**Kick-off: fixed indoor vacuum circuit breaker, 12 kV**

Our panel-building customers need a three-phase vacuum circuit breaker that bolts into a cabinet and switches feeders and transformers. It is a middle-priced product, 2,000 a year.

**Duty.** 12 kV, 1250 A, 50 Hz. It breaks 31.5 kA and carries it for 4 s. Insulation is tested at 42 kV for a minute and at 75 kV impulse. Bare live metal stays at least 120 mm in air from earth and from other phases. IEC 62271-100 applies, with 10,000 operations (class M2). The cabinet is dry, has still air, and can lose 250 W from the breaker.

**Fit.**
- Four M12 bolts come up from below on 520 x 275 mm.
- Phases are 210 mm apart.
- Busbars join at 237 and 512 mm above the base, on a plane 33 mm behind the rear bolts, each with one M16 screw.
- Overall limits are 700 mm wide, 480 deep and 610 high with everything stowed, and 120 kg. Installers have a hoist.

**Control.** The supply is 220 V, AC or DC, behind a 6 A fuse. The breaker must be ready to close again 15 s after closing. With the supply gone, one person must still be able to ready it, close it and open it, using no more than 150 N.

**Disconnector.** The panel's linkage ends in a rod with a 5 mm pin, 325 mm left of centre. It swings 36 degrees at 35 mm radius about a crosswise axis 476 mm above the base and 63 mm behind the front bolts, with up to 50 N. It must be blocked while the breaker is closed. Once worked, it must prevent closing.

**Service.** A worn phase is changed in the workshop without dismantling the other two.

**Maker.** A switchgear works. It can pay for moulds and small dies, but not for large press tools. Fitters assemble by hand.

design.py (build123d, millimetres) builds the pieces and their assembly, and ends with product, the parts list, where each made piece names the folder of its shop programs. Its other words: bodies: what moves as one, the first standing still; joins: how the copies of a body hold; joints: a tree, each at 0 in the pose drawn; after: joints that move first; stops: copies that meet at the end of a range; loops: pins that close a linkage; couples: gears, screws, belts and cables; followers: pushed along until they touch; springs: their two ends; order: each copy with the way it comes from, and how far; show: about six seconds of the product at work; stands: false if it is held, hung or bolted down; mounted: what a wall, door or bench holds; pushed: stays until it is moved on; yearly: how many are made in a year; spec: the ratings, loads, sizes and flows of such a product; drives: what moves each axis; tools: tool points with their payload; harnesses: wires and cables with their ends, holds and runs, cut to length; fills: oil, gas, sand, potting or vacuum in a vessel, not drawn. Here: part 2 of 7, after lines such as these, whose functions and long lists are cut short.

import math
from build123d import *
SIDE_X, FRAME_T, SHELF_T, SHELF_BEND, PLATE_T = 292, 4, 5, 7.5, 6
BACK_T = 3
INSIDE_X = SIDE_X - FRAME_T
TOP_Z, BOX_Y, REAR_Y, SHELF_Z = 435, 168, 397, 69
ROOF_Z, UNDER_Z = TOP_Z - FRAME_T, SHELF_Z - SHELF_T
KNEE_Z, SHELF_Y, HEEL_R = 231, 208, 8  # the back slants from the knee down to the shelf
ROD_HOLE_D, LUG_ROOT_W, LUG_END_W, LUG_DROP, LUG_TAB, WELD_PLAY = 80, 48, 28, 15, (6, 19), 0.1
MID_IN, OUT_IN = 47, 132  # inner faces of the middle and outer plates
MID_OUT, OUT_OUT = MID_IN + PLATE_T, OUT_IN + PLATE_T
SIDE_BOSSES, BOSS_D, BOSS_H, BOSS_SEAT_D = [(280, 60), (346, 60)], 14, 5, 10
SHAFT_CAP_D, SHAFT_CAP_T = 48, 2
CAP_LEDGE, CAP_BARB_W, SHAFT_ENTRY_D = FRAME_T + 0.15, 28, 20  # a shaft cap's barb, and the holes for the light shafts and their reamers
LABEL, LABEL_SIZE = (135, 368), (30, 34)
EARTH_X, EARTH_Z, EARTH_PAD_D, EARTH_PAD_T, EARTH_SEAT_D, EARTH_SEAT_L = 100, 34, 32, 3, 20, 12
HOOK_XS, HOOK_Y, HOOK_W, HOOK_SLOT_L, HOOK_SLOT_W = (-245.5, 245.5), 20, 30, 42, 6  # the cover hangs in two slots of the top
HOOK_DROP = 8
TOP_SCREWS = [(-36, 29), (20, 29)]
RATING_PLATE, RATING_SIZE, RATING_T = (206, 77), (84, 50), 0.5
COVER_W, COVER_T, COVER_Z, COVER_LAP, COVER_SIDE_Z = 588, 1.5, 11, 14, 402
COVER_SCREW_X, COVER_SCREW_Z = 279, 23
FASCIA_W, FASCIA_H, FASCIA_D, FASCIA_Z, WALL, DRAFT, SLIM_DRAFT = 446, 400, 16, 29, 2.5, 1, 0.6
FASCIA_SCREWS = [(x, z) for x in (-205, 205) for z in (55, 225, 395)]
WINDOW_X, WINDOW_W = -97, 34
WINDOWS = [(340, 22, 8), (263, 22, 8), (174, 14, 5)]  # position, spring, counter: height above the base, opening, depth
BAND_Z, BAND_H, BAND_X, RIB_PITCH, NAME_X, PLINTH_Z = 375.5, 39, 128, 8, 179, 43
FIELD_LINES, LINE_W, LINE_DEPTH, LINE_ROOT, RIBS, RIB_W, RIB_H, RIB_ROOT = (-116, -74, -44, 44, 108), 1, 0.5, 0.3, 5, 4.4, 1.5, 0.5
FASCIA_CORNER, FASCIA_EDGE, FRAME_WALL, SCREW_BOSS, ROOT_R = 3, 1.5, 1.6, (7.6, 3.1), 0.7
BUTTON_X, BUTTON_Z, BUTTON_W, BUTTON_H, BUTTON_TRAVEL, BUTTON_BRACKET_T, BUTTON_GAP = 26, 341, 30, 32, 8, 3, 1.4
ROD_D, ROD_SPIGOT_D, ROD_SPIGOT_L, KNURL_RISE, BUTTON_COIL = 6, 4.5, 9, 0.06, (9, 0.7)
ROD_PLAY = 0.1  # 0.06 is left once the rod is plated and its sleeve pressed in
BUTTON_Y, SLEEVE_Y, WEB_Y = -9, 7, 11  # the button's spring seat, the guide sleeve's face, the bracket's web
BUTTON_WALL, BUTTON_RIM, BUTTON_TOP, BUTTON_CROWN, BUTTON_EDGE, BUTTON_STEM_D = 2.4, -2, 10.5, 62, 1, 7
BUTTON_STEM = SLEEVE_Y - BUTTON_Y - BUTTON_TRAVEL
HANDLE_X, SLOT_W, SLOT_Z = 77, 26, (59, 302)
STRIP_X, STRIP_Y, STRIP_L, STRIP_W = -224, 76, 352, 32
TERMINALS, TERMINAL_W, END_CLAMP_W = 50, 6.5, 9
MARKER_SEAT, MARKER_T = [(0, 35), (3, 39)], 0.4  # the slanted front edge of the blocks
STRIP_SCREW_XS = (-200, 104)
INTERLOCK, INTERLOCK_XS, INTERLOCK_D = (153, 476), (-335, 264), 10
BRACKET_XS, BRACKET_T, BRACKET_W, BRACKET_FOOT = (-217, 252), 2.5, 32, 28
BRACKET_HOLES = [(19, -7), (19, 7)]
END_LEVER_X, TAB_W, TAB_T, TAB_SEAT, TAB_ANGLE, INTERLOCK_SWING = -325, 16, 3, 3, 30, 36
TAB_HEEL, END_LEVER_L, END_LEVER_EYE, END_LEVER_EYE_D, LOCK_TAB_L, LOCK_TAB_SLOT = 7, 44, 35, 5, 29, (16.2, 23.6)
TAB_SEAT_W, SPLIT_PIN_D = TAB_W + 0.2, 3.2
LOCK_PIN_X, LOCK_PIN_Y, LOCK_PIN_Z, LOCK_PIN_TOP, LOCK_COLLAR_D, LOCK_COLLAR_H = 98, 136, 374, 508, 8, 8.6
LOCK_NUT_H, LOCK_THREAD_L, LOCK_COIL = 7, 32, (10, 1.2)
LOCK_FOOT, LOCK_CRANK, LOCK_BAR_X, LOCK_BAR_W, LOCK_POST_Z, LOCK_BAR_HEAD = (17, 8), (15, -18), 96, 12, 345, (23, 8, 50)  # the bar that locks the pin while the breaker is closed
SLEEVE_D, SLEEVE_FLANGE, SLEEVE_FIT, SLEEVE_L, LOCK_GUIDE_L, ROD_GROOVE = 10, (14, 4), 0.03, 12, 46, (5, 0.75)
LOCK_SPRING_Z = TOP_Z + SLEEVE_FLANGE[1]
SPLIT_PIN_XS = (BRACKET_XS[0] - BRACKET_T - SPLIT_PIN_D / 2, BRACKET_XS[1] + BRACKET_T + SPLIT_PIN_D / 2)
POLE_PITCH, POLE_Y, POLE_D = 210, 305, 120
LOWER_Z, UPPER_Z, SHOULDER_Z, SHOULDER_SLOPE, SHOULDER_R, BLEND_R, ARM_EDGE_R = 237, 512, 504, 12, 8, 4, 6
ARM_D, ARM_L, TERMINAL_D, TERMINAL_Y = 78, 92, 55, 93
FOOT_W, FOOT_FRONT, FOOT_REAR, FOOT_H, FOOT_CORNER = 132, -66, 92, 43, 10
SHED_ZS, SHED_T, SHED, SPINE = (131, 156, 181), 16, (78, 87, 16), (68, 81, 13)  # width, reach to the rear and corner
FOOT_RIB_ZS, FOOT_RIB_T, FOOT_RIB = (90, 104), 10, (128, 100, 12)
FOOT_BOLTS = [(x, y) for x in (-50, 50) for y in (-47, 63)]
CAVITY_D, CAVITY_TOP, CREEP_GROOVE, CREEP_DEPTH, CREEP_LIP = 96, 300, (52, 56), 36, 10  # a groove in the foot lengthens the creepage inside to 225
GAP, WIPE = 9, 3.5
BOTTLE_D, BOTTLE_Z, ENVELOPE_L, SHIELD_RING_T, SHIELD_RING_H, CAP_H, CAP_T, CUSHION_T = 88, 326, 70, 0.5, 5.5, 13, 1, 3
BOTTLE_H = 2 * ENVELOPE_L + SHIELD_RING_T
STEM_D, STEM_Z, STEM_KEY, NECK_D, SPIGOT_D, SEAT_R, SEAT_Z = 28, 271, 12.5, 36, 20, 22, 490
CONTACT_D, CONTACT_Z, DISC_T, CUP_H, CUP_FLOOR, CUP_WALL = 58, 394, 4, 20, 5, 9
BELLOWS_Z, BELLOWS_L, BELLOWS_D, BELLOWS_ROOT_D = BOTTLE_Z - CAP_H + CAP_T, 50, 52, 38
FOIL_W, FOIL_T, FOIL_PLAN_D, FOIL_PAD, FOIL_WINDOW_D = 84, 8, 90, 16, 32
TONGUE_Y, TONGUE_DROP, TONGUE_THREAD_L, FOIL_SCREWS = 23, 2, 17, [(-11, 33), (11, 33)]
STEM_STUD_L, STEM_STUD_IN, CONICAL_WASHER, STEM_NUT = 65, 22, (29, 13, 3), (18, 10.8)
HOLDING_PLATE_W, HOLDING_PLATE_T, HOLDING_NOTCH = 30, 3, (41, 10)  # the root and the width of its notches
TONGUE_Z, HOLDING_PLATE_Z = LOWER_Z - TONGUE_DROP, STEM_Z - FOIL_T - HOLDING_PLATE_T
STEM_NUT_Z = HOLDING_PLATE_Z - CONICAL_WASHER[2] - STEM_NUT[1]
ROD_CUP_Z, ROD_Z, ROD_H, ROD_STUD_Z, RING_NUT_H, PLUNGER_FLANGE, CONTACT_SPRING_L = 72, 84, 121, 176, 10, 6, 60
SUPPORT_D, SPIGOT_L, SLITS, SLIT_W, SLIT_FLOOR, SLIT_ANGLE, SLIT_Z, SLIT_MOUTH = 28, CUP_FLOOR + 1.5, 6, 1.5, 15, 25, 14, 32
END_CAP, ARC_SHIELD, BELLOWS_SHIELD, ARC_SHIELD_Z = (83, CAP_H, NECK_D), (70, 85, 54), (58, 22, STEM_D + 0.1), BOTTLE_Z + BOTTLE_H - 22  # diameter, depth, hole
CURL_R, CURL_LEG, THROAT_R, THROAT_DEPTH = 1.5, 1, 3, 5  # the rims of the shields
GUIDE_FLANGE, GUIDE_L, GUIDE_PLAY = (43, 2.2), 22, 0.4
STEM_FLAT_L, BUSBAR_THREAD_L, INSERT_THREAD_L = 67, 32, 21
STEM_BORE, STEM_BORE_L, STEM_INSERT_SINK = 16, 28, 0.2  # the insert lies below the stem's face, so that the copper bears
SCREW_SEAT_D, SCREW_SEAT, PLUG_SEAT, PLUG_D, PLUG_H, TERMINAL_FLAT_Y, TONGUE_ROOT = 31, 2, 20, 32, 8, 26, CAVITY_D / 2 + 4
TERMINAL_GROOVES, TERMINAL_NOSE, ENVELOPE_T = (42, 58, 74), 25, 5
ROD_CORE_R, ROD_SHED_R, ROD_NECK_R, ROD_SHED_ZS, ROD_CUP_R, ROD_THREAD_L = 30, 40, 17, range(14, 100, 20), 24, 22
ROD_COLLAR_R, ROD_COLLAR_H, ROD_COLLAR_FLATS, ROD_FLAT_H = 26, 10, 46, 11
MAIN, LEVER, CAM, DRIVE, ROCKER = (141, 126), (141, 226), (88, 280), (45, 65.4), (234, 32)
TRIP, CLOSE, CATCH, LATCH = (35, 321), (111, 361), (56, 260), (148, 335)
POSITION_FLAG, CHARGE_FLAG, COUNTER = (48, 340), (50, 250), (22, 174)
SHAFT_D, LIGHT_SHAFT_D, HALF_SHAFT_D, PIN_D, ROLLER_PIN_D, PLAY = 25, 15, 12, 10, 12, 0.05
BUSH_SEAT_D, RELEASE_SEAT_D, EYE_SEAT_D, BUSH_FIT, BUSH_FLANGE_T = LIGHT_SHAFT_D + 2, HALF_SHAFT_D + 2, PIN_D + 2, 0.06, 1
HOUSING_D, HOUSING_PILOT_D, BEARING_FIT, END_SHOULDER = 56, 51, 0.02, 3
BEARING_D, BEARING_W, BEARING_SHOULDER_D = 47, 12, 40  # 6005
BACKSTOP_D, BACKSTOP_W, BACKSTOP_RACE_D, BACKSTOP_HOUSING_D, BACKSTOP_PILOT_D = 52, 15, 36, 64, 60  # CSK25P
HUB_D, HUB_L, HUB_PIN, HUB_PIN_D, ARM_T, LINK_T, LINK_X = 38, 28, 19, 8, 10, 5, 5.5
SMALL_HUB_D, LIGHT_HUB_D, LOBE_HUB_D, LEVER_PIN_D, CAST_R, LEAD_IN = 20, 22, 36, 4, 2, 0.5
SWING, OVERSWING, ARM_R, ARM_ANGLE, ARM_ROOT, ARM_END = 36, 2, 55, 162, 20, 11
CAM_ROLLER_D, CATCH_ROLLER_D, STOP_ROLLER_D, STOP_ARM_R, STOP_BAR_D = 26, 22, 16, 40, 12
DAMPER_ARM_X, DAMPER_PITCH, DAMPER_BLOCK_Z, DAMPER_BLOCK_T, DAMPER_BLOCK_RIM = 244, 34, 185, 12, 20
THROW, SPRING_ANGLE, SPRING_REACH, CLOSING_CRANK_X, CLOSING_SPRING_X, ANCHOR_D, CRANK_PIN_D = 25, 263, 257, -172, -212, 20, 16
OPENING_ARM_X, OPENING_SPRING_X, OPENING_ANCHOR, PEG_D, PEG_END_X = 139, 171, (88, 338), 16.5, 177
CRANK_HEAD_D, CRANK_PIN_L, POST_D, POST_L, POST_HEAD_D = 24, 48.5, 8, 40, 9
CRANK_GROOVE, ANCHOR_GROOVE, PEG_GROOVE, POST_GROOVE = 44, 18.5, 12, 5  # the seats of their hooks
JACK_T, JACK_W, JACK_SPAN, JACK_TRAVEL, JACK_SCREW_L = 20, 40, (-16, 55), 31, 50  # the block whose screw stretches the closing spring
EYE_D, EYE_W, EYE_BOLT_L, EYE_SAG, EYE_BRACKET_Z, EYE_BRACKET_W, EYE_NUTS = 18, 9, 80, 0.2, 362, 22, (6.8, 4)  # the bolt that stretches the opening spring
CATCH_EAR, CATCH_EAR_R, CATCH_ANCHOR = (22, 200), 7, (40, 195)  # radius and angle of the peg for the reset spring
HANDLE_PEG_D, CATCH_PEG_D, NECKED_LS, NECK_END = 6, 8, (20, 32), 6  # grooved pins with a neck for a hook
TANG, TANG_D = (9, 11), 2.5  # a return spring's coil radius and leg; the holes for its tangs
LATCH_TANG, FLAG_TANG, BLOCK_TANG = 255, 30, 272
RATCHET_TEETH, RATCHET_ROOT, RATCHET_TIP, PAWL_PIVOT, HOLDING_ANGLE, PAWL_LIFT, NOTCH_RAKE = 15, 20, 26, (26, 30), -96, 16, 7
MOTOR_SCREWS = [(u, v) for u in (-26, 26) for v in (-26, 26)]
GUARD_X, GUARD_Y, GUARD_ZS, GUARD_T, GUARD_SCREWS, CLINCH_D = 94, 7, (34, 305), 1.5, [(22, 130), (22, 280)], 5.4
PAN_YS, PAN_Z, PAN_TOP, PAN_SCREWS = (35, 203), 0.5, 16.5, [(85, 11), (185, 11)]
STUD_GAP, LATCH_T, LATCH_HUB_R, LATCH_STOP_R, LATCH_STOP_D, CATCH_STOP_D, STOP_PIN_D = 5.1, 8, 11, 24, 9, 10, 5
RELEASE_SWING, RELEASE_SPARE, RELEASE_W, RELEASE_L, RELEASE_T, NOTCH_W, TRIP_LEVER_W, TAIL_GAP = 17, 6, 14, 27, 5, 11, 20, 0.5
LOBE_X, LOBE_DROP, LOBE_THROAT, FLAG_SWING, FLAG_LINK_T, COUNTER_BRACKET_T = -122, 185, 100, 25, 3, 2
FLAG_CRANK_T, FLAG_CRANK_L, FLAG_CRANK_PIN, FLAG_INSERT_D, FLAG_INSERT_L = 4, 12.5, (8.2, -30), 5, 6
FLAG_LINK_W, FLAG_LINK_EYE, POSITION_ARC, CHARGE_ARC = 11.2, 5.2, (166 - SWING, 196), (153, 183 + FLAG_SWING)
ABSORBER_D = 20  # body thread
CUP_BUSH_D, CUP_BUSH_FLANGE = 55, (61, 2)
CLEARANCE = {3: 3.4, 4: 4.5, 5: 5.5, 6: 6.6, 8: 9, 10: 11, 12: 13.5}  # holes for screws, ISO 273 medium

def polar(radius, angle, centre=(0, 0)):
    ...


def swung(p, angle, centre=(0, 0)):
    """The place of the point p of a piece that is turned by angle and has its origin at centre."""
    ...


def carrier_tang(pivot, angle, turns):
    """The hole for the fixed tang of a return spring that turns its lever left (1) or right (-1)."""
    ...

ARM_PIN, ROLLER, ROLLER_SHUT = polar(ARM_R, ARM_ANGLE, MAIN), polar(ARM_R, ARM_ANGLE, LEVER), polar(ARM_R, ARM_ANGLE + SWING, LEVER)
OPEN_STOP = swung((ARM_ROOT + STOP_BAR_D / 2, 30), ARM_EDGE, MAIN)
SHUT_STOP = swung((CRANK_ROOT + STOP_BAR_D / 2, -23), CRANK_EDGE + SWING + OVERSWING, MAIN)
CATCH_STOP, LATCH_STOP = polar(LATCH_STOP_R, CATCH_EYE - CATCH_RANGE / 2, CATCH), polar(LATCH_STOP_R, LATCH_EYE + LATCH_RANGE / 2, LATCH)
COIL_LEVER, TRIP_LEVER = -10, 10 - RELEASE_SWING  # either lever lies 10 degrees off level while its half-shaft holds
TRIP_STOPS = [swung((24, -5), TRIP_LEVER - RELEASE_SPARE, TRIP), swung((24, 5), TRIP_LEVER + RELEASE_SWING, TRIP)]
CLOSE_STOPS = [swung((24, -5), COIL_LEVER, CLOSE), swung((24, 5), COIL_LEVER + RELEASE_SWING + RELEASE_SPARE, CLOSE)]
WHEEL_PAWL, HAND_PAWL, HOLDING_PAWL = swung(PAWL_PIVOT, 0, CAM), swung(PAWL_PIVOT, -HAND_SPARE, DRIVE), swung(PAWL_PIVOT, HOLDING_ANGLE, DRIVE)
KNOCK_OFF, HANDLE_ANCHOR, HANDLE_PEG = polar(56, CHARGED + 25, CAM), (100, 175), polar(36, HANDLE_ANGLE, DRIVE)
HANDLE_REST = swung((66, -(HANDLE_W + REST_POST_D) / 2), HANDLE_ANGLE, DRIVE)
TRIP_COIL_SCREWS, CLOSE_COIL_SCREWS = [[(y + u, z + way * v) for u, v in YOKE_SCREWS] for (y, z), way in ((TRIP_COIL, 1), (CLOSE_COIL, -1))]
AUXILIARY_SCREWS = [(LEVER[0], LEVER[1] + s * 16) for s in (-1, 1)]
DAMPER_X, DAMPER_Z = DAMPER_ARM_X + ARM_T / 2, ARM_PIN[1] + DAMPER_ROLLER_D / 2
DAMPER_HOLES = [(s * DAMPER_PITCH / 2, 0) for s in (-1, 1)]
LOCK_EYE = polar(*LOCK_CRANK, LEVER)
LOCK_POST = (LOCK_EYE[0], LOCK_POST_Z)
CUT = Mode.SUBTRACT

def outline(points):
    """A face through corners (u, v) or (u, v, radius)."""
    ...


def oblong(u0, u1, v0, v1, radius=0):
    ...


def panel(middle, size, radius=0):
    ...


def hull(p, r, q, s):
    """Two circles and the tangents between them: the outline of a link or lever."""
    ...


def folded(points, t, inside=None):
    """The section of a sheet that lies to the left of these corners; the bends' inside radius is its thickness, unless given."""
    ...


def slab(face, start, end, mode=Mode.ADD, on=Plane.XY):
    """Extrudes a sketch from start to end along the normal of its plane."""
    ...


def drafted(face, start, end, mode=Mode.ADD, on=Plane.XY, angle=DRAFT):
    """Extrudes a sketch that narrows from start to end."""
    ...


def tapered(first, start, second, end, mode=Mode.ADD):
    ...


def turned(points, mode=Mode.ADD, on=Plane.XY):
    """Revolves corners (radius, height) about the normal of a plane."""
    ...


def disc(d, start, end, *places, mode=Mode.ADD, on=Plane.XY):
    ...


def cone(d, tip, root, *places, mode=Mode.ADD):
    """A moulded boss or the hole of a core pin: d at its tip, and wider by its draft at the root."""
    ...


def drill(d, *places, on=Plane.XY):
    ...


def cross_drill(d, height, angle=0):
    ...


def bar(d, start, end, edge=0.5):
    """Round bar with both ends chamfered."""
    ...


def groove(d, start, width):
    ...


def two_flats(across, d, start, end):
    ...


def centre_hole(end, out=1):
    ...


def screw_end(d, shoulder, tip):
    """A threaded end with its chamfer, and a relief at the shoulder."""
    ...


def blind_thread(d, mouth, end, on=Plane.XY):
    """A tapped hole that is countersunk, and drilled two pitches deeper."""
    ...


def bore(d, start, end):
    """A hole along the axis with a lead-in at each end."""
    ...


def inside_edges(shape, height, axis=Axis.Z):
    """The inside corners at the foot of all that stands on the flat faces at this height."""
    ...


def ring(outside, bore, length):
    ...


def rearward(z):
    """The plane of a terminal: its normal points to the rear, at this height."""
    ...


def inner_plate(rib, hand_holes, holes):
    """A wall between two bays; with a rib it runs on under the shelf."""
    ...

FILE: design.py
def make_left_middle_plate():
    return inner_plate(False, ["cam", "crank"], [
        (HOUSING_PILOT_D, [MAIN]),
        (BACKSTOP_PILOT_D, [CAM]),
        (BUSH_SEAT_D, [LEVER]),
        (RELEASE_SEAT_D, [CLOSE]),
        (STOP_BAR_D, [OPEN_STOP, SHUT_STOP]),
        (PIN_D, [LATCH, POSITION_FLAG]),  # M10
        (STOP_PIN_D, [LATCH_STOP]),
        (TANG_D, [carrier_tang(LATCH, LATCH_TANG, -1)]),
    ])


def make_right_middle_plate():
    return inner_plate(False, ["crank"], [
        (HOUSING_PILOT_D, [MAIN, CAM]),
        (BUSH_SEAT_D, [LEVER]),
        (RELEASE_SEAT_D, [CLOSE, TRIP, DRIVE]),
        (STOP_BAR_D, [OPEN_STOP, SHUT_STOP]),
        (PIN_D, [CATCH, HOLDING_PAWL]),  # M10
        (CLEARANCE[10], [HANDLE_REST]),
        (STOP_PIN_D, [CATCH_STOP]),
        (6, [KNOCK_OFF, HANDLE_ANCHOR, LOCK_POST]),  # M6
        (CATCH_PEG_D, [CATCH_ANCHOR]),
        (CLEARANCE[4], CLOSE_COIL_SCREWS),
        (TANG_D, [carrier_tang(HOLDING_PAWL, 180 + HOLDING_ANGLE, 1)]),
    ])


def make_right_outer_plate():
    return inner_plate(True, ["chain"], [
        (BEARING_SHOULDER_D, [MAIN, CAM]),  # for the boring bar
        (CUP_BUSH_D, [DRIVE]),
        (SHAFT_ENTRY_D, [LEVER]),
        (RELEASE_SEAT_D, [CLOSE, TRIP]),
        (PIN_D, [LATCH]),  # M10
        (STOP_PIN_D, TRIP_STOPS + CLOSE_STOPS),
        (TANG_D, [carrier_tang(TRIP, TRIP_LEVER, 1), carrier_tang(CLOSE, COIL_LEVER, -1), carrier_tang(LATCH, BLOCK_TANG, -1)]),
        (CLEARANCE[6], [swung(p, 0, DRIVE) for p in MOTOR_SCREWS]),
        (CLEARANCE[4], TRIP_COIL_SCREWS + AUXILIARY_SCREWS + GUARD_SCREWS),
        (4, PAN_SCREWS),  # M4
    ])


def piloted_housing(outside, pilot, bearing_d, width):
    """Its origin is the plate's face, and its pilot stands in the plate. The N7 seat and its shoulder are cut in the welded frame."""
    r, floor, foot, clear = (bearing_d - BEARING_FIT) / 2, BEARING_W - width, -PLATE_T, (bearing_d - BEARING_D + BEARING_SHOULDER_D) / 2
    with BuildPart() as part:
        turned([(clear, foot), (pilot / 2 - WELD_PLAY, foot), (pilot / 2 - WELD_PLAY, 0), (outside / 2, 0), (outside / 2, BEARING_W), (r + LEAD_IN, BEARING_W), (r, BEARING_W - LEAD_IN), (r, floor), (clear, floor)])
    return part.part


def make_bearing_housing():
    return piloted_housing(HOUSING_D, HOUSING_PILOT_D, BEARING_D, BEARING_W)


def make_backstop_housing():
    return piloted_housing(BACKSTOP_HOUSING_D, BACKSTOP_PILOT_D, BACKSTOP_D, BACKSTOP_W)


def make_end_housing():
    """Its shoulder keeps the bearing off the side, and leaves room for the barb of the shaft cap."""
    r, top = (BEARING_D - BEARING_FIT) / 2, END_SHOULDER + BEARING_W
    with BuildPart() as part:
        turned([(r - 2, 0), (HOUSING_D / 2, 0), (HOUSING_D / 2, top), (r + LEAD_IN, top), (r, top - LEAD_IN), (r, END_SHOULDER), (r - 2, END_SHOULDER)])
    return part.part


def make_rocker_lug():
    with BuildPart() as part:
        top = UNDER_Z - ROCKER[1]
        slab(outline([(-LUG_ROOT_W / 2, top), (-LUG_END_W / 2, -LUG_DROP, PIN_D), (LUG_END_W / 2, -LUG_DROP, PIN_D), (LUG_ROOT_W / 2, top)]), 0, LINK_T)
        slab(oblong(*LUG_TAB, top, top + SHELF_T - 1), 0, LINK_T)
        drill(PIN_D)
    return part.part


def make_side_boss():
    with BuildPart() as part:
        bar(BOSS_D, 0, BOSS_H)
        disc(BOSS_SEAT_D - 0.2, -FRAME_T, 0)
        drill(6)  # M6
    return part.part


def make_earth_boss():
    """Stainless and left bare, so that the earth lug lies on metal."""
    with BuildPart() as part:
        bar(EARTH_PAD_D, 0, EARTH_PAD_T)
        disc(EARTH_SEAT_D - 2 * WELD_PLAY, -EARTH_SEAT_L, 0)
        drill(12)  # M12
    return part.part


def make_stop_bar():
    with BuildPart() as part:
        bar(STOP_BAR_D, -MID_OUT, MID_OUT)
    return part.part


def make_anchor_bar():
    """A lever: the closing spring is hooked on slack, and the jack screw then presses the bar's left end down."""
    length = INSIDE_X - OUT_IN + 4
    with BuildPart() as part:
        bar(ANCHOR_D, 0, length)
        groove(ANCHOR_GROOVE, INSIDE_X + CLOSING_SPRING_X - 4, 8)  # for the hook of the closing spring
        centre_hole(length)
    return part.part


def make_jack_block():
    """Its x runs up along the spring. The screw clamps the anchor bar on the slot's floor."""
    play = 2 * WELD_PLAY
    with BuildPart() as part:
        slab(oblong(*JACK_SPAN, -JACK_W / 2, JACK_W / 2, 14), 0, JACK_T)
        slab(hull((play, 0), ANCHOR_D / 2 + play, (JACK_TRAVEL, 0), ANCHOR_D / 2 + play), 0, JACK_T, CUT)
        disc(10, JACK_TRAVEL, JACK_SPAN[1], (0, JACK_T / 2), mode=CUT, on=Plane.YZ)  # M10
    return part.part


def make_spring_bracket():
    """Its origin is the hole for the eye bolt."""
    half, root = EYE_BRACKET_W / 2, OUT_OUT - OPENING_SPRING_X
    with BuildPart() as part:
        slab(outline([(root, -half), (half, -half, 6), (half, half, 6), (root, half)]), 0, DAMPER_BLOCK_T)
        drill(CLEARANCE[8])
    return part.part


def make_damper_block():
    """Welded into the corner of side and back: the side alone would bend under the dampers' 3800 N."""
    slope = (SHELF_Y - BOX_Y) / (KNEE_Z - UNDER_Z)
    wall = BOX_Y + (KNEE_Z - DAMPER_BLOCK_Z - DAMPER_BLOCK_T) * slope - BACK_T * math.hypot(1, slope)
    with BuildPart() as part:
        slab(oblong(-DAMPER_PITCH / 2 - DAMPER_BLOCK_RIM, INSIDE_X - DAMPER_X, -DAMPER_BLOCK_RIM, wall - ARM_PIN[0]), 0, DAMPER_BLOCK_T)
        drill(ABSORBER_D, *DAMPER_HOLES)  # M20 x 1.5
    return part.part


def make_shaft_cap():
    r, t, rim = BEARING_SHOULDER_D / 2, FRAME_T, SHAFT_CAP_D / 2
    with BuildPart() as part:
        turned([(r - 0.7, -t - 2.5), (r + 0.45, -t - 0.7), (r + 0.5, -CAP_LEDGE), (r - 0.7, -CAP_LEDGE)])  # two barbs
        slab(panel((0, 0), (SHAFT_CAP_D, CAP_BARB_W)), -2 * t, 0, Mode.INTERSECT)
        turned([(0, 0), (r - 1.5, 0, 0.8), (r - 1.35, -t - 2.5), (r - 0.7, -t - 2.5), (r - 0.15, -CAP_LEDGE), (r - 0.05, 0), (rim, 0), (rim, SHAFT_CAP_T, 1.2), (0, SHAFT_CAP_T)])
    return part.part


def make_lifting_label():
    with BuildPart() as part:
        slab(panel((0, 0), LABEL_SIZE, 1), 0, 0.2)
    return part.part


def make_rating_plate():
    with BuildPart() as part:
        slab(panel((0, 0), RATING_SIZE, 2), 0, RATING_T)
    return part.part


# ---- Cover, fascia and buttons: drawn lying, x across, y up, z toward the operator
def make_front_cover():
    """It is hung in the top's slots by two hooks, swung shut, and screwed at its foot."""
    half, top, t = COVER_W / 2, TOP_Z + COVER_T, COVER_T
    with BuildPart() as part:
        slab(folded([(half, -COVER_LAP), (half, 0), (-half, 0), (-half, -COVER_LAP)], t), -COVER_SIDE_Z, -COVER_Z, on=Plane.XZ)
        slab(folded([(top, -COVER_LAP), (top, 0), (COVER_SIDE_Z, 0)], t), 2 * t - half, half - 2 * t, on=Plane.YZ)
        for x in HOOK_XS:
            slab(folded([(top - HOOK_DROP, -HOOK_Y), (top, -HOOK_Y), (top, -COVER_LAP)], t), x - HOOK_W / 2, x + HOOK_W / 2, on=Plane.YZ)
        slab(oblong(-131, -55, 155, 385, 4), -t, 0, CUT)  # flags and counter
        slab(panel((0, BUTTON_Z), (90, 48), 4), -t, 0, CUT)
        slab(oblong(HANDLE_X - 18, HANDLE_X + 18, SLOT_Z[0] - 4, SLOT_Z[1] + 4, 8), -t, 0, CUT)
        drill(CLEARANCE[4], *FASCIA_SCREWS)
        drill(CLEARANCE[6], *[(s * COVER_SCREW_X, COVER_SCREW_Z) for s in (-1, 1)])
    return part.part


OPENINGS = [  # middle, size, corner, depth, narrowing
    *[((WINDOW_X, z), (WINDOW_W, h), 1, depth, 4) for z, h, depth in WINDOWS],
    *[((s * BUTTON_X, BUTTON_Z), (BUTTON_W + 2 * BUTTON_GAP, BUTTON_H + 2 * BUTTON_GAP), 1.5, 10, 0.4) for s in (-1, 1)],
    ((HANDLE_X, sum(SLOT_Z) / 2), (SLOT_W, SLOT_Z[1] - SLOT_Z[0]), 12, 15, 1),
]


def fascia_openings(mode):
    for at, (w, h), corner, depth, narrow in OPENINGS:
        tapered(panel(at, (w - narrow, h - narrow), corner), FASCIA_D - depth, panel(at, (w, h), corner), FASCIA_D, mode)


def make_fascia():
    middle, face, floor = (0, FASCIA_Z + FASCIA_H / 2), FASCIA_D, FASCIA_D - WALL
    lean = 2 * FASCIA_D * math.tan(math.radians(DRAFT))
    with BuildPart() as part:
        tapered(panel(middle, (FASCIA_W, FASCIA_H), FASCIA_CORNER), 0, panel(middle, (FASCIA_W - lean, FASCIA_H - lean), FASCIA_CORNER), face)
        fillet(part.edges().group_by(Axis.Z)[-1], FASCIA_EDGE)
        tapered(panel(middle, (FASCIA_W - 2 * WALL, FASCIA_H - 2 * WALL), 1), 0, panel(middle, (FASCIA_W - 2 * WALL - lean, FASCIA_H - 2 * WALL - lean), 1), floor, CUT)
        for at, (w, h), corner, depth, narrow in OPENINGS:
            w, h = w + 2 * FRAME_WALL, h + 2 * FRAME_WALL
            tapered(panel(at, (w - narrow, h - narrow), corner + 1.5), face - depth, panel(at, (w + 0.2, h + 0.2), corner + 1.5), floor)
        sill = BUTTON_Z - BUTTON_H / 2 + 1  # the buttons' collars are open below, so that the cover swings off them
        slab(outline([(sill - 8, 0), (sill + 1, 0), (sill, floor), (sill - 8, floor)]), -2 * BUTTON_X, 2 * BUTTON_X, CUT, Plane.YZ)
        cone(SCREW_BOSS[0], 0, floor, *FASCIA_SCREWS)
        fillet(inside_edges(part.part, floor), ROOT_R)
        fascia_openings(CUT)
        cone(SCREW_BOSS[1], floor, 0, *FASCIA_SCREWS, mode=CUT)
        with BuildSketch(Plane.XY.offset(face)):  # the lines that part the face into fields
            with Locations((0, BAND_Z), (0, BAND_Z + BAND_H), (0, PLINTH_Z)):
                Rectangle(FASCIA_W + 2, 1.4)
            with Locations(*[(x, (BAND_Z + PLINTH_Z) / 2) for x in FIELD_LINES]):
                Rectangle(LINE_W, BAND_Z - PLINTH_Z)
            with Locations(*[(s * NAME_X, BAND_Z + BAND_H / 2) for s in (-1, 1)]):
                Rectangle(LINE_W, BAND_H)
            with Locations(*[(sum(FIELD_LINES[:2]) / 2, z + s * (h / 2 + 6.5)) for z, h, _ in WINDOWS for s in (-1, 1)]):
                Rectangle(FIELD_LINES[1] - FIELD_LINES[0], LINE_W)
            with Locations(*[(0, BUTTON_Z + s * (BUTTON_H / 2 + 4)) for s in (-1, 1)]):
                Rectangle(FIELD_LINES[3] - FIELD_LINES[2], LINE_W)
        extrude(amount=-LINE_DEPTH, mode=CUT)
        fillet([e for e in part.edges(Select.LAST).filter_by(GeomType.LINE).group_by(Axis.Z)[0] if e.length > 2 * LINE_W], LINE_ROOT)
        flank = [(RIB_W / 2 + RIB_ROOT, face - 1), (RIB_W / 2 + RIB_ROOT, face), (RIB_W / 2 - 0.1, face, RIB_ROOT), (RIB_W / 2 - 0.3, face + RIB_H, 1)]
        for z in [BAND_Z + 1 + k * RIB_PITCH for k in range(RIBS)]:
            slab(outline([(z - s * u, *rest) for s in (1, -1) for u, *rest in flank[::s]]), -BAND_X, BAND_X, on=Plane.YZ)
            tapered(panel((0, z), (2 * BAND_X, RIB_W + 1), 2), floor, panel((0, z), (2 * BAND_X - 3, RIB_W - 2), 0.5), floor + RIB_H, CUT)  # cored from behind
        slab(outline([(BAND_X - 18, face), (BAND_X - 4, face - 1), (BAND_X, face)]), 2 - BAND_Z, -PLINTH_Z, CUT, Plane.XZ)  # the crease beside the handle
    return part.part


def button_moulding():
    """A crowned cap; its origin is the spring seat."""
    w, h, t, crown, r = BUTTON_W, BUTTON_H, BUTTON_WALL, (0, BUTTON_TOP - BUTTON_CROWN), BUTTON_STEM_D / 2
    with BuildPart() as hollow:
        drafted(panel((0, 0), (w - 2 * t, h - 2 * t), 0.9), BUTTON_RIM, BUTTON_TOP)
        disc(2 * (BUTTON_CROWN - t), -w, w, crown, mode=Mode.INTERSECT, on=Plane.YZ)
        fillet([e for e in hollow.edges() if e.bounding_box().min.Z > 0], ROOT_R)
    with BuildPart() as part:
        drafted(panel((0, 0), (w, h), 2), BUTTON_RIM, BUTTON_TOP + 1)
        disc(2 * BUTTON_CROWN, -w, w, crown, mode=Mode.INTERSECT, on=Plane.YZ)
        fillet([e for e in part.edges() if e.bounding_box().min.Z > 0], BUTTON_EDGE)
        add(hollow.part, mode=CUT)
        root = BUTTON_TOP - t + 0.1
        turned([(0, -BUTTON_STEM), (r, -BUTTON_STEM), (r + 0.2, root, 0.9), (r + 2, root), (0, root)])  # the stem ends the stroke on the guide sleeve
        for angle in (0, 90):
            tapered(Rot(0, 0, angle) * panel((0, 0), (10, 1.1)), 0, Rot(0, 0, angle) * panel((0, 0), (11, 1.3)), root)  # ribs that seat the spring
        cone(ROD_SPIGOT_D - 0.8, root + 0.3, -BUTTON_STEM, mode=CUT)
    return part.part


def make_button():
    r, floor = ROD_SPIGOT_D / 2, ROD_SPIGOT_L - BUTTON_STEM
    with BuildPart() as part:
        add(button_moulding())
        turned([(0, -BUTTON_STEM), (r, -BUTTON_STEM), (r, floor), (0, floor + 0.6 * r)], CUT)  # the rod's seat
    return part.part


def push_rod(tip):
    """From the button to the release lever; its origin is the button's spring seat."""
    with BuildPart() as part:
        bar(ROD_D - ROD_PLAY, BUTTON_STEM, tip - BUTTON_Y, 0.3)
        bar(ROD_SPIGOT_D + KNURL_RISE, BUTTON_STEM - ROD_SPIGOT_L, BUTTON_STEM + 1)  # a straight knurl, drawn at its mean size
        groove(ROD_GROOVE[0], SLEEVE_Y + SLEEVE_L - BUTTON_Y, ROD_GROOVE[1])
    return part.part


def make_close_rod():
    return push_rod(CLOSE[0] - 7)


def make_trip_rod():
    return push_rod(TRIP[0] - 7)


def sleeve(length):
    """A brass guide for a rod. It is pressed into the sheet as far as its flange; its far end leads it in."""
    r, seat, (flange_d, flange_h) = ROD_D / 2, (SLEEVE_D + SLEEVE_FIT) / 2, SLEEVE_FLANGE
    with BuildPart() as part:
        turned([(r, 0), (flange_d / 2, 0), (flange_d / 2, flange_h), (seat, flange_h), (seat, flange_h + 5), (seat - 0.3, flange_h + 6), (seat - 0.3, length), (r, length)])
    return part.part


def make_guide_sleeve():
    return sleeve(SLEEVE_L)


def make_button_bracket():
    with BuildPart() as part:
        slab(folded([(42, 0), (WEB_Y, 0), (WEB_Y, BUTTON_Z - 11 - ROOF_Z)], BUTTON_BRACKET_T), 1 - MID_IN, MID_IN - 1, on=Plane.YZ)
        drill(CLEARANCE[8], *TOP_SCREWS)
        drill(SLEEVE_D, *[(s * BUTTON_X, BUTTON_Z - ROOF_Z) for s in (-1, 1)], on=Plane.XZ)
    return part.part


# ---- Terminal strip and interlock
RAIL_SECTION = [(0, 0), (32, 0), (32, 9), (27, 9), (27, 7.5), (30.5, 7.5), (30.5, 1.5), (1.5, 1.5), (1.5, 13.5), (5, 13.5), (5, 15), (0, 15)]  # G 32 to EN 60715


def make_terminal_rail():
    with BuildPart() as part:
        slab(outline(RAIL_SECTION), 0, STRIP_L)
        drill(CLEARANCE[4], *[(STRIP_W / 2, x - STRIP_X) for x in STRIP_SCREW_XS], on=Plane.XZ)
    return part.part


RAIL_FOOT = [(0, 15), (5, 15), (5, 13.5), (4.3, 13.5), (7, 5), (26, 5), (27.7, 7.5), (27, 7.5), (27, 9), (29, 9)]


def make_terminal_block():
    with BuildPart() as part:
        slab(outline([*RAIL_FOOT, (29, 35), (26, 39), (18, 39), (18, 37), (11, 37), (11, 39), *MARKER_SEAT[::-1]]), 0, TERMINAL_W - 0.1)
        for u in (0, 29):
            slab(oblong(u - 7, u + 7, 21.5, 29), 1, TERMINAL_W - 1.1, CUT)  # wire entries
        for v in (23.5, 26.5):
            slab(oblong(3, 26, v, v + 1), 1, TERMINAL_W - 1.1)  # the jaws of the clamps
        disc(4.2, -40, -32, (7, 3.2), (22, 3.2), mode=CUT, on=Plane.XZ)  # screw wells
    return part.part


def make_marker_strip():
    with BuildPart() as part:
        slab(folded(MARKER_SEAT, MARKER_T), 0, TERMINALS * TERMINAL_W - 0.1)
    return part.part


def make_end_clamp():
    with BuildPart() as part:
        slab(outline([*RAIL_FOOT, (28, 24, 4), (20, 29), (19, 34, 1), (0, 34, 1)]), 0, END_CLAMP_W - 0.1)
        for start in (0, END_CLAMP_W - 2.1):
            slab(oblong(17, 25, 14, 23, 1), start, start + 2, CUT)
            slab(oblong(3, 15, 17, 30, 1), start, start + 2, CUT)
        slab(oblong(9, 15, 8, 12, 1), 0, END_CLAMP_W, CUT)
        slab(oblong(18, 24, 7, 11, 1.5), 0, END_CLAMP_W, CUT)
        disc(4.2, -35, -31, (10, 4.45), mode=CUT, on=Plane.XZ)
    return part.part


def make_interlock_bracket():
    high, r = INTERLOCK[1] - TOP_Z, BRACKET_W / 2
    with BuildPart() as part:
        slab(folded([(0, high), (0, 0), (BRACKET_FOOT, 0)], BRACKET_T), -r, r, on=Plane.XZ)
        disc(BRACKET_W, 0, BRACKET_T, (0, high), on=Plane.YZ)
        drill(INTERLOCK_D + 0.2, (0, high), on=Plane.YZ)
        drill(CLEARANCE[5], *BRACKET_HOLES)
    return part.part


def make_interlock_shaft():
    with BuildPart() as part:
        bar(INTERLOCK_D, *INTERLOCK_XS, 1)
        for x in (END_LEVER_X, LOCK_PIN_X):
            slab(oblong(-6, 6, TAB_SEAT, 6), x - TAB_SEAT_W / 2, x + TAB_SEAT_W / 2, CUT)
            cross_drill(4, x, 90)  # M4
        for x in SPLIT_PIN_XS:
            cross_drill(SPLIT_PIN_D, x, 90)
    return part.part


def make_interlock_lever():
    with BuildPart() as part:
        slab(oblong(-TAB_HEEL, END_LEVER_L, -TAB_W / 2, TAB_W / 2, 1), 0, TAB_T)
        drill(CLEARANCE[4])
        drill(END_LEVER_EYE_D, (END_LEVER_EYE, 0))  # for the rod from the panel's disconnector
    return part.part


def make_interlock_tab():
    with BuildPart() as part:
        slab(oblong(-TAB_HEEL, LOCK_TAB_L, -TAB_W / 2, TAB_W / 2, 1), 0, TAB_T)
        drill(CLEARANCE[4])
        slab(hull((LOCK_TAB_SLOT[0], 0), ROD_D / 2 + 0.2, (LOCK_TAB_SLOT[1], 0), ROD_D / 2 + 0.2), 0, TAB_T, CUT)
    return part.part


def make_interlock_pin():
    with BuildPart() as part:
        top = LOCK_PIN_TOP - LOCK_PIN_Z
        screw_end(5, LOCK_FOOT[1], LEAD_IN)  # M5 for the foot
        turned([(0, LOCK_FOOT[1]), ((ROD_D - ROD_PLAY) / 2, LOCK_FOOT[1]), ((ROD_D - ROD_PLAY) / 2, top - LOCK_THREAD_L), (ROD_D / 2, top - LOCK_THREAD_L), (ROD_D / 2, top - 0.7), (ROD_D / 2 - 0.7, top), (0, top)])  # M6 above
        groove(ROD_GROOVE[0], LOCK_SPRING_Z - LOCK_GUIDE_L - ROD_GROOVE[1] - LOCK_PIN_Z, ROD_GROOVE[1])
    return part.part


def make_interlock_guide():
    """Long, because the slanted tab also pushes the pin sideways."""
    return sleeve(LOCK_GUIDE_L)


def make_interlock_foot():
    """Lowered, its rim holds the closing half-shaft's lever down. It can't be lowered while the bar stands under it."""
    return nut(5, *LOCK_FOOT)  # M5

def make_interlock_bar():
    """The drive lever lifts it under the pin's foot, so that the disconnector can't be worked while the breaker is closed."""
    half, (reach, depth, gusset), eye = LOCK_BAR_W / 2, LOCK_BAR_HEAD, FLAG_LINK_EYE / 2
    top, post = CLOSE[1] + RELEASE_T / 2 - 0.3 - LOCK_EYE[1], LOCK_POST_Z - LOCK_EYE[1]
    rise = polar(LOCK_CRANK[0], LOCK_CRANK[1] + SWING + OVERSWING, LEVER)[1] - LOCK_EYE[1]
    with BuildPart() as part:
        slab(outline([(-half, -half, 5), (half, -half, 5), (half, top, 2), (-reach, top, 1), (-reach, top - depth, 3), (-half, top - gusset, 20)]), 0, FLAG_LINK_T)
        drill(FLAG_LINK_EYE)
        slab(hull((0, post + 0.5), eye, (0, post - rise - 0.5), eye), 0, FLAG_LINK_T, CUT)
    return part.part


def make_interlock_crank():
    return light_crank([(LOCK_CRANK[0], 0)], (FLAG_CRANK_PIN[0], 0))


def make_guide_post():
    length = LOCK_BAR_X - MID_OUT
    with BuildPart() as part:
        bar(POST_HEAD_D, 0, length)
        post_foot()
        blind_thread(4, length, length - 6)  # M4
    return part.part


# ---- Pole
def upper_terminal_blank():
    r = TERMINAL_D / 2
    with BuildPart() as part:
        grooves = [p for y in TERMINAL_GROOVES for p in ((r, y), (r - 2, y + 2), (r - 2, y + 5), (r, y + 7))]
        turned([(0, -TERMINAL_NOSE), (r, -TERMINAL_NOSE, 14), *grooves, (r, TERMINAL_Y, 0.8), (0, TERMINAL_Y)], on=rearward(0))
        for start, end in ((-r, SEAT_Z - UPPER_Z), (PLUG_SEAT, r)):
            slab(oblong(-r, r, -30, TERMINAL_FLAT_Y), start, end, CUT)
    return part.part


def make_upper_terminal():
    """Its screw is tightened with 60 N m to 27 kN, on a conical washer that follows the copper as it settles."""
    with BuildPart() as part:
        add(upper_terminal_blank())
        drill(CLEARANCE[12])
        disc(SCREW_SEAT_D, SCREW_SEAT, PLUG_SEAT, mode=CUT)
        disc(PLUG_D, PLUG_SEAT - PLUG_H, PLUG_SEAT, mode=CUT)
        blind_thread(16, TERMINAL_Y, TERMINAL_Y - BUSBAR_THREAD_L, rearward(0))  # M16, for the busbar
    return part.part


def make_terminal_plug():
    """Keeps the resin from the stem's screw."""
    r = PLUG_D / 2 + 0.03
    with BuildPart() as part:
        turned([(0, 0), (0, -1), (r - 1, -1, 0.3), (r - 1, -PLUG_H), (r, -PLUG_H), (r, 0, 0.8)])
    return part.part


def lower_terminal_blank():
    """Its inner end is a half-round tongue. The resin leaves only the flat bare, which lies on a step of the mould's core."""
    r = TERMINAL_D / 2
    with BuildPart() as part:
        grooves = [p for y in TERMINAL_GROOVES[1:] for p in ((r, y), (r - 2, y + 2), (r - 2, y + 5), (r, y + 7))]
        turned([(0, TONGUE_Y), (r, TONGUE_Y), *grooves, (r, TERMINAL_Y, 0.8), (0, TERMINAL_Y)], on=rearward(0))
        slab(oblong(-r, r, TONGUE_Y, TONGUE_ROOT), -r, -TONGUE_DROP, CUT)
    return part.part


def make_lower_terminal():
    with BuildPart() as part:
        add(lower_terminal_blank())
        for place in FOIL_SCREWS:
            blind_thread(8, -TONGUE_DROP, TONGUE_THREAD_L - TONGUE_DROP, Plane(origin=place))  # M8
        blind_thread(16, TERMINAL_Y, TERMINAL_Y - BUSBAR_THREAD_L, rearward(0))  # M16, for the busbar
    return part.part


INSERT_SHAPE = [(0, 0), (9, 0), (9, 10), (7.5, 11.5), (7.5, 16.5), (9, 18), (9, 30, 3), (0, 30)]
CUSHION_SHAPE = [(SEAT_R, -CAP_H - CUSHION_T), (BOTTLE_D / 2 + CUSHION_T, -CAP_H - CUSHION_T, 8), (BOTTLE_D / 2 + CUSHION_T, BOTTLE_H + CAP_H + CUSHION_T, 8), (SEAT_R, BOTTLE_H + CAP_H + CUSHION_T)]
CUSHIONED = [(0, -CAP_H - CUSHION_T), *CUSHION_SHAPE, (SEAT_R, SEAT_Z - BOTTLE_Z), (0, SEAT_Z - BOTTLE_Z)]  # the room that the interrupter takes in the resin


def make_foot_insert():
    with BuildPart() as part:
        turned(INSERT_SHAPE)  # knurled, drawn smooth
        blind_thread(10, 0, INSERT_THREAD_L)  # M10
    return part.part


def make_pole_body():
    """Epoxy cast round interrupter, terminals and inserts; its origin is the middle of the pole on the shelf."""
    r, arm = POLE_D / 2, ARM_D / 2
    upper, lower, shoulder = UPPER_Z - SHELF_Z, LOWER_Z - SHELF_Z, SHOULDER_Z - SHELF_Z
    hollow, ceiling, (skirt, wall) = CAVITY_D / 2, CAVITY_TOP - SHELF_Z, CREEP_GROOVE
    with BuildPart() as core:  # it only narrows upward, so that it draws out of the foot
        groove_top = [(wall - 0.4, CREEP_DEPTH, 1.5), (skirt + 0.3, CREEP_DEPTH, 1.5)]
        turned([(0, 0), (wall, 0), *groove_top, (skirt, CREEP_LIP, 1), (hollow + 1, CREEP_LIP, 1), (hollow - 1, ceiling, 8), (SEAT_R, ceiling), (SEAT_R, BOTTLE_Z - SHELF_Z), (0, BOTTLE_Z - SHELF_Z)])
        slab(oblong(-r, r, TONGUE_Y, r), lower, ceiling, CUT)
    with BuildPart() as part:
        turned([(0, FOOT_H - 6), (r, FOOT_H - 6), (r, shoulder, SHOULDER_R), (0, shoulder + r * math.tan(math.radians(SHOULDER_SLOPE)))], on=Plane.XY.rotated((0, 0, 20)))
        turned([(0, -arm), (arm, -arm, arm), (arm, ARM_L, ARM_EDGE_R), (0, ARM_L)], on=rearward(upper))
        turned([(0, 0), (arm, 0), (arm, ARM_L, ARM_EDGE_R), (0, ARM_L)], on=rearward(lower))
        seams = [e for e in part.edges() if e.geom_type == GeomType.BSPLINE or (e.bounding_box().size.Z < 0.01 and shoulder < e.center().Z < upper and math.hypot(e.center().X, e.center().Y) < arm + 1)]
        fillet(seams, BLEND_R)
        with BuildPart():
            slab(oblong(-FOOT_W / 2, FOOT_W / 2, FOOT_FRONT, FOOT_REAR, FOOT_CORNER), 0, FOOT_H)
            fillet(edges().group_by(Axis.Z)[-1], 2)
        fillet([e for e in part.edges().filter_by(GeomType.CIRCLE) if e.radius > r - 1 and e.center().Z < FOOT_H + 1], 3.5)
        slab(oblong(-SPINE[0] / 2, SPINE[0] / 2, 0, *SPINE[1:]), FOOT_H, lower)  # the spine under the lower arm, ribbed for creepage
        for heights, t, (width, reach, corner) in ((SHED_ZS, SHED_T, SHED), (FOOT_RIB_ZS, FOOT_RIB_T, FOOT_RIB)):
            for z in heights:
                with BuildPart():
                    slab(oblong(-width / 2, width / 2, 0, reach, corner), z - SHELF_Z - t / 2, z - SHELF_Z + t / 2)
                    fillet(edges().filter_by(Plane.XY), t / 2 - 0.5)
        add(core.part, mode=CUT)
        turned(CUSHIONED, CUT, Plane.XY.offset(BOTTLE_Z - SHELF_Z))
        add([Pos(0, 0, upper) * upper_terminal_blank(), Pos(0, 0, lower) * lower_terminal_blank()], mode=CUT)
        for u, v in FOOT_BOLTS:
            turned(INSERT_SHAPE, CUT, Plane(origin=(u, v, 0)))
    return part.part


def make_cushion():
    r, cap, top = BOTTLE_D / 2, END_CAP[0] / 2, BOTTLE_H + CAP_H
    with BuildPart() as part:
        turned([*CUSHION_SHAPE, (SEAT_R, top), (cap, top, 4 * CAP_T), (cap, BOTTLE_H), (r, BOTTLE_H), (r, 0), (cap, 0), (cap, -CAP_H, 4 * CAP_T), (SEAT_R, -CAP_H)])
    return part.part


def make_envelope():
    """One of two alumina tubes. Only their ground ends are brazed."""
    with BuildPart() as part:
        disc(BOTTLE_D, 0, ENVELOPE_L)
        drill(BOTTLE_D - 2 * ENVELOPE_T)
        chamfer(part.edges().filter_by(GeomType.CIRCLE), 0.4)
    return part.part


def make_shield_ring():
    """Soft copper between the two tubes: it carries the arc shield clear of the alumina, and gives as the braze cools."""
    r, rim, t, h = ARC_SHIELD[0] / 2 + PLAY, BOTTLE_D / 2, SHIELD_RING_T, SHIELD_RING_H
    with BuildPart() as part:
        turned([(r, h), (r, 0, 4 * t), (rim, 0), (rim, t), (r + t, t, 3 * t), (r + t, h)])
    return part.part


def make_end_cap():
    """An edge seal: only its rim stands on the alumina, and the thin wall takes up the difference in shrinkage."""
    (d, length, hole), t = END_CAP, CAP_T
    with BuildPart() as part:
        turned([(hole / 2, 0), (hole / 2, -t), (d / 2 - t, -t, 3 * t), (d / 2 - t, -length), (d / 2, -length), (d / 2, 0, 4 * t)])
    return part.part


def shield_rim(d, length):
    """The skirt's edge, curled outward and up."""
    r, t, tip = d / 2, CAP_T, CURL_R + CURL_LEG - length
    out = r - t + 2 * CURL_R
    return [(r - t, -length, CURL_R), (out, -length, CURL_R), (out, tip), (out - t, tip), (out - t, t - length, CURL_R - t), (r, t - length, CURL_R - t)]


def make_arc_shield():
    """Its skirt is curled and its throat rolled in, so that the contacts' gap, and no edge, sets the withstand."""
    (d, length, hole), t = ARC_SHIELD, CAP_T
    r, h = d / 2, hole / 2
    throat = [(h, 0, THROAT_R), (h, -THROAT_DEPTH), (h + t, -THROAT_DEPTH), (h + t, -t, THROAT_R - t)]
    with BuildPart() as part:
        turned([*throat, (r - t, -t, 3 * t), *shield_rim(d, length), (r, 0, 4 * t)])
    return part.part


def make_bellows_shield():
    (d, length, hole), t = BELLOWS_SHIELD, CAP_T
    with BuildPart() as part:
        turned([(hole / 2, 0), (hole / 2, -t), (d / 2 - t, -t, 3 * t), *shield_rim(d, length), (d / 2, 0, 4 * t)])
    return part.part


def make_bellows():
    return ring(BELLOWS_D, BELLOWS_ROOT_D, BELLOWS_L)  # the room that its convolutions take


def make_contact_cup():
    r = CONTACT_D / 2
    with BuildPart() as part:
        turned([(SPIGOT_D / 2, 0), (r, 0, 1.5), (r, CUP_H), (r - CUP_WALL, CUP_H), (r - CUP_WALL, CUP_FLOOR, 1), (SPIGOT_D / 2, CUP_FLOOR)])
        saw_cut = Pos(0, SLIT_Z) * Rot(0, 0, SLIT_ANGLE) * panel((0, 0), (2 * CONTACT_D, SLIT_W))
        for k in range(SLITS):  # the slanted slits overlap, so that all of the current runs round, for an axial field
            slab(saw_cut, SLIT_FLOOR, r + 1, CUT, Plane.YZ.rotated((0, 0, 360 * k / SLITS)))
    return part.part


def make_contact_support():
    """Bears the contact force, and being stainless takes little of the current."""
    with BuildPart() as part:
        disc(SUPPORT_D, CUP_FLOOR, CUP_H)
        drill(SPIGOT_D)
        cross_drill(3, (CUP_FLOOR + CUP_H) / 2)  # vents it in the furnace
    return part.part


def make_contact_disc():
    with BuildPart() as part:
        turned([(0, 0), (CONTACT_D / 2, 0), (CONTACT_D / 2, DISC_T, 2.5), (0, DISC_T)])
        for angle in range(SLIT_MOUTH, 360, 360 // SLITS):  # slits over those of the cup break eddy currents
            slab(hull(polar(SUPPORT_D / 2 + 2, angle), 1, polar(CONTACT_D, angle), 1), 0, DISC_T, CUT)
    return part.part


def make_fixed_stem():
    cap, cup = BOTTLE_Z + BOTTLE_H + CAP_H - SEAT_Z, CONTACT_Z + GAP + DISC_T + CUP_H - SEAT_Z
    neck, spigot = (NECK_D - 0.1) / 2, (SPIGOT_D - 0.1) / 2
    with BuildPart() as part:
        turned([(0, cup - SPIGOT_L), (spigot - LEAD_IN, cup - SPIGOT_L), (spigot, cup - SPIGOT_L + LEAD_IN), (spigot, cup), (neck, cup), (neck, cup + 4), (STEM_D / 2, cup + 8), (STEM_D / 2, cap - 9), (neck, cap - 5), (neck, cap), (SEAT_R, cap), (SEAT_R, 0), (0, 0)])
        disc(STEM_BORE, -STEM_BORE_L, 0, mode=CUT)
    return part.part


def make_moving_stem():
    collar, cup, spigot = BELLOWS_Z + BELLOWS_L + 1 - STEM_Z, CONTACT_Z - DISC_T - CUP_H - STEM_Z, (SPIGOT_D - 0.1) / 2
    with BuildPart() as part:
        turned([(0, 0), (STEM_D / 2 - LEAD_IN, 0), (STEM_D / 2, LEAD_IN), (STEM_D / 2, collar), (NECK_D / 2, collar), (NECK_D / 2, cup), (spigot, cup), (spigot, cup + SPIGOT_L - LEAD_IN), (spigot - LEAD_IN, cup + SPIGOT_L), (0, cup + SPIGOT_L)])
        two_flats(2 * STEM_KEY, STEM_D, 0, STEM_FLAT_L)  # they run in the guide
        disc(STEM_BORE, 0, STEM_BORE_L, mode=CUT)
    return part.part


def make_stem_insert():
    """Brazed into the end of each stem, because the furnace leaves the copper too soft for a thread; its origin is the stem's face."""
    with BuildPart() as part:
        bar(STEM_BORE - 0.1, STEM_INSERT_SINK, STEM_BORE_L, 0.3)
        bore(12, STEM_INSERT_SINK, STEM_BORE_L)  # M12
    return part.part


def keyed(radius, flat):
    """A circle with two flats."""
    with BuildSketch(mode=Mode.PRIVATE) as sketch:
        Circle(radius)
        Rectangle(2 * flat, 3 * radius, mode=Mode.INTERSECT)
        fillet(sketch.vertices(), 1)
    return sketch.face()


def make_stem_guide():
    """A sleeve of even wall, which follows the flats of the stem."""
    (flange_d, t), r, bore = GUIDE_FLANGE, NECK_D / 2 - 1, STEM_D / 2 + GUIDE_PLAY
    with BuildPart() as part:
        disc(flange_d, -t, 0)
        drafted(keyed(r, STEM_KEY + r - STEM_D / 2), 0, GUIDE_L, angle=SLIM_DRAFT)
        fillet(inside_edges(part.part, 0), ROOT_R)
        cone(2.4, CAP_T + 1, 0, *[polar(NECK_D / 2 - 1.28, angle) for angle in range(45, 360, 90)])  # four ribs centre it in the end cap
        drafted(keyed(bore, STEM_KEY + GUIDE_PLAY), -t, GUIDE_L, CUT, angle=SLIM_DRAFT)
    return part.part


def make_flexible_link():
    """Eighty copper foils of 0.1, welded solid at both pads and loose for 95 between them; its origin is the end of the moving stem."""
    low, t = TONGUE_Z - FOIL_T - STEM_Z, FOIL_T
    bend, far = (-FOIL_PAD, low / 2), (FOIL_PLAN_D, low / 2)
    with BuildPart() as part:
        slab(hull(bend, -low / 2, far, -low / 2), -FOIL_W / 2, FOIL_W / 2, on=Plane.YZ)
        slab(hull(bend, -low / 2 - t, far, -low / 2 - t), -FOIL_W, FOIL_W, CUT, Plane.YZ)
        slab(oblong(-FOIL_W, FOIL_W, FOIL_PAD, FOIL_PLAN_D), -t, 0, CUT)
        disc(FOIL_PLAN_D, low, 0, mode=Mode.INTERSECT)
        disc(CONICAL_WASHER[1], -t, 0, mode=CUT)
        disc(FOIL_WINDOW_D, low, low + t, mode=CUT)  # box spanner and rod pass here
        disc(CLEARANCE[8], low, low + t, *FOIL_SCREWS, mode=CUT)
    return part.part


def make_holding_plate():
    """Clamped to the stem with the foil link. A tube with two prongs, screwed to the pole's foot, holds its notches while nut and rod are tightened, so that no torque reaches the bellows."""
    root, width = HOLDING_NOTCH
    with BuildPart() as part:
        slab(panel((0, 0), (2 * FOIL_PLAN_D, HOLDING_PLATE_W)), 0, HOLDING_PLATE_T)
        disc(FOIL_PLAN_D, 0, HOLDING_PLATE_T, mode=Mode.INTERSECT)
        fillet(part.edges().filter_by(Axis.Z).filter_by(lambda e: abs(e.center().Y) > width), 3)
        for s in (-1, 1):
            slab(oblong(s * root, s * FOIL_PLAN_D, -width / 2, width / 2, 1), 0, HOLDING_PLATE_T, CUT)
        drill(CONICAL_WASHER[1])
    return part.part


ROD_CUP_H = RING_NUT_H + PLUNGER_FLANGE + CONTACT_SPRING_L + 6
ROD_CUP_GROOVES = [(ROD_CUP_R - depth, z + rise) for z in (30, 52) for depth, rise in ((0, 0), (1.5, 1.5), (1.5, 7.5), (0, 9))]
ROD_CUP_SHAPE = [(0, 0), (ROD_COLLAR_R, 0), (ROD_COLLAR_R, ROD_COLLAR_H), (ROD_CUP_R, ROD_COLLAR_H), *ROD_CUP_GROOVES, (ROD_CUP_R, ROD_CUP_H, 5), (0, ROD_CUP_H)]
ROD_STUD_L = STEM_NUT_Z - ROD_STUD_Z
ROD_STUD_SHAPE = [(0, 0), (11, 0, 4), (11, 9), (8, 12), (8, 18), (11, 21), (11, ROD_STUD_L), (0, ROD_STUD_L)]
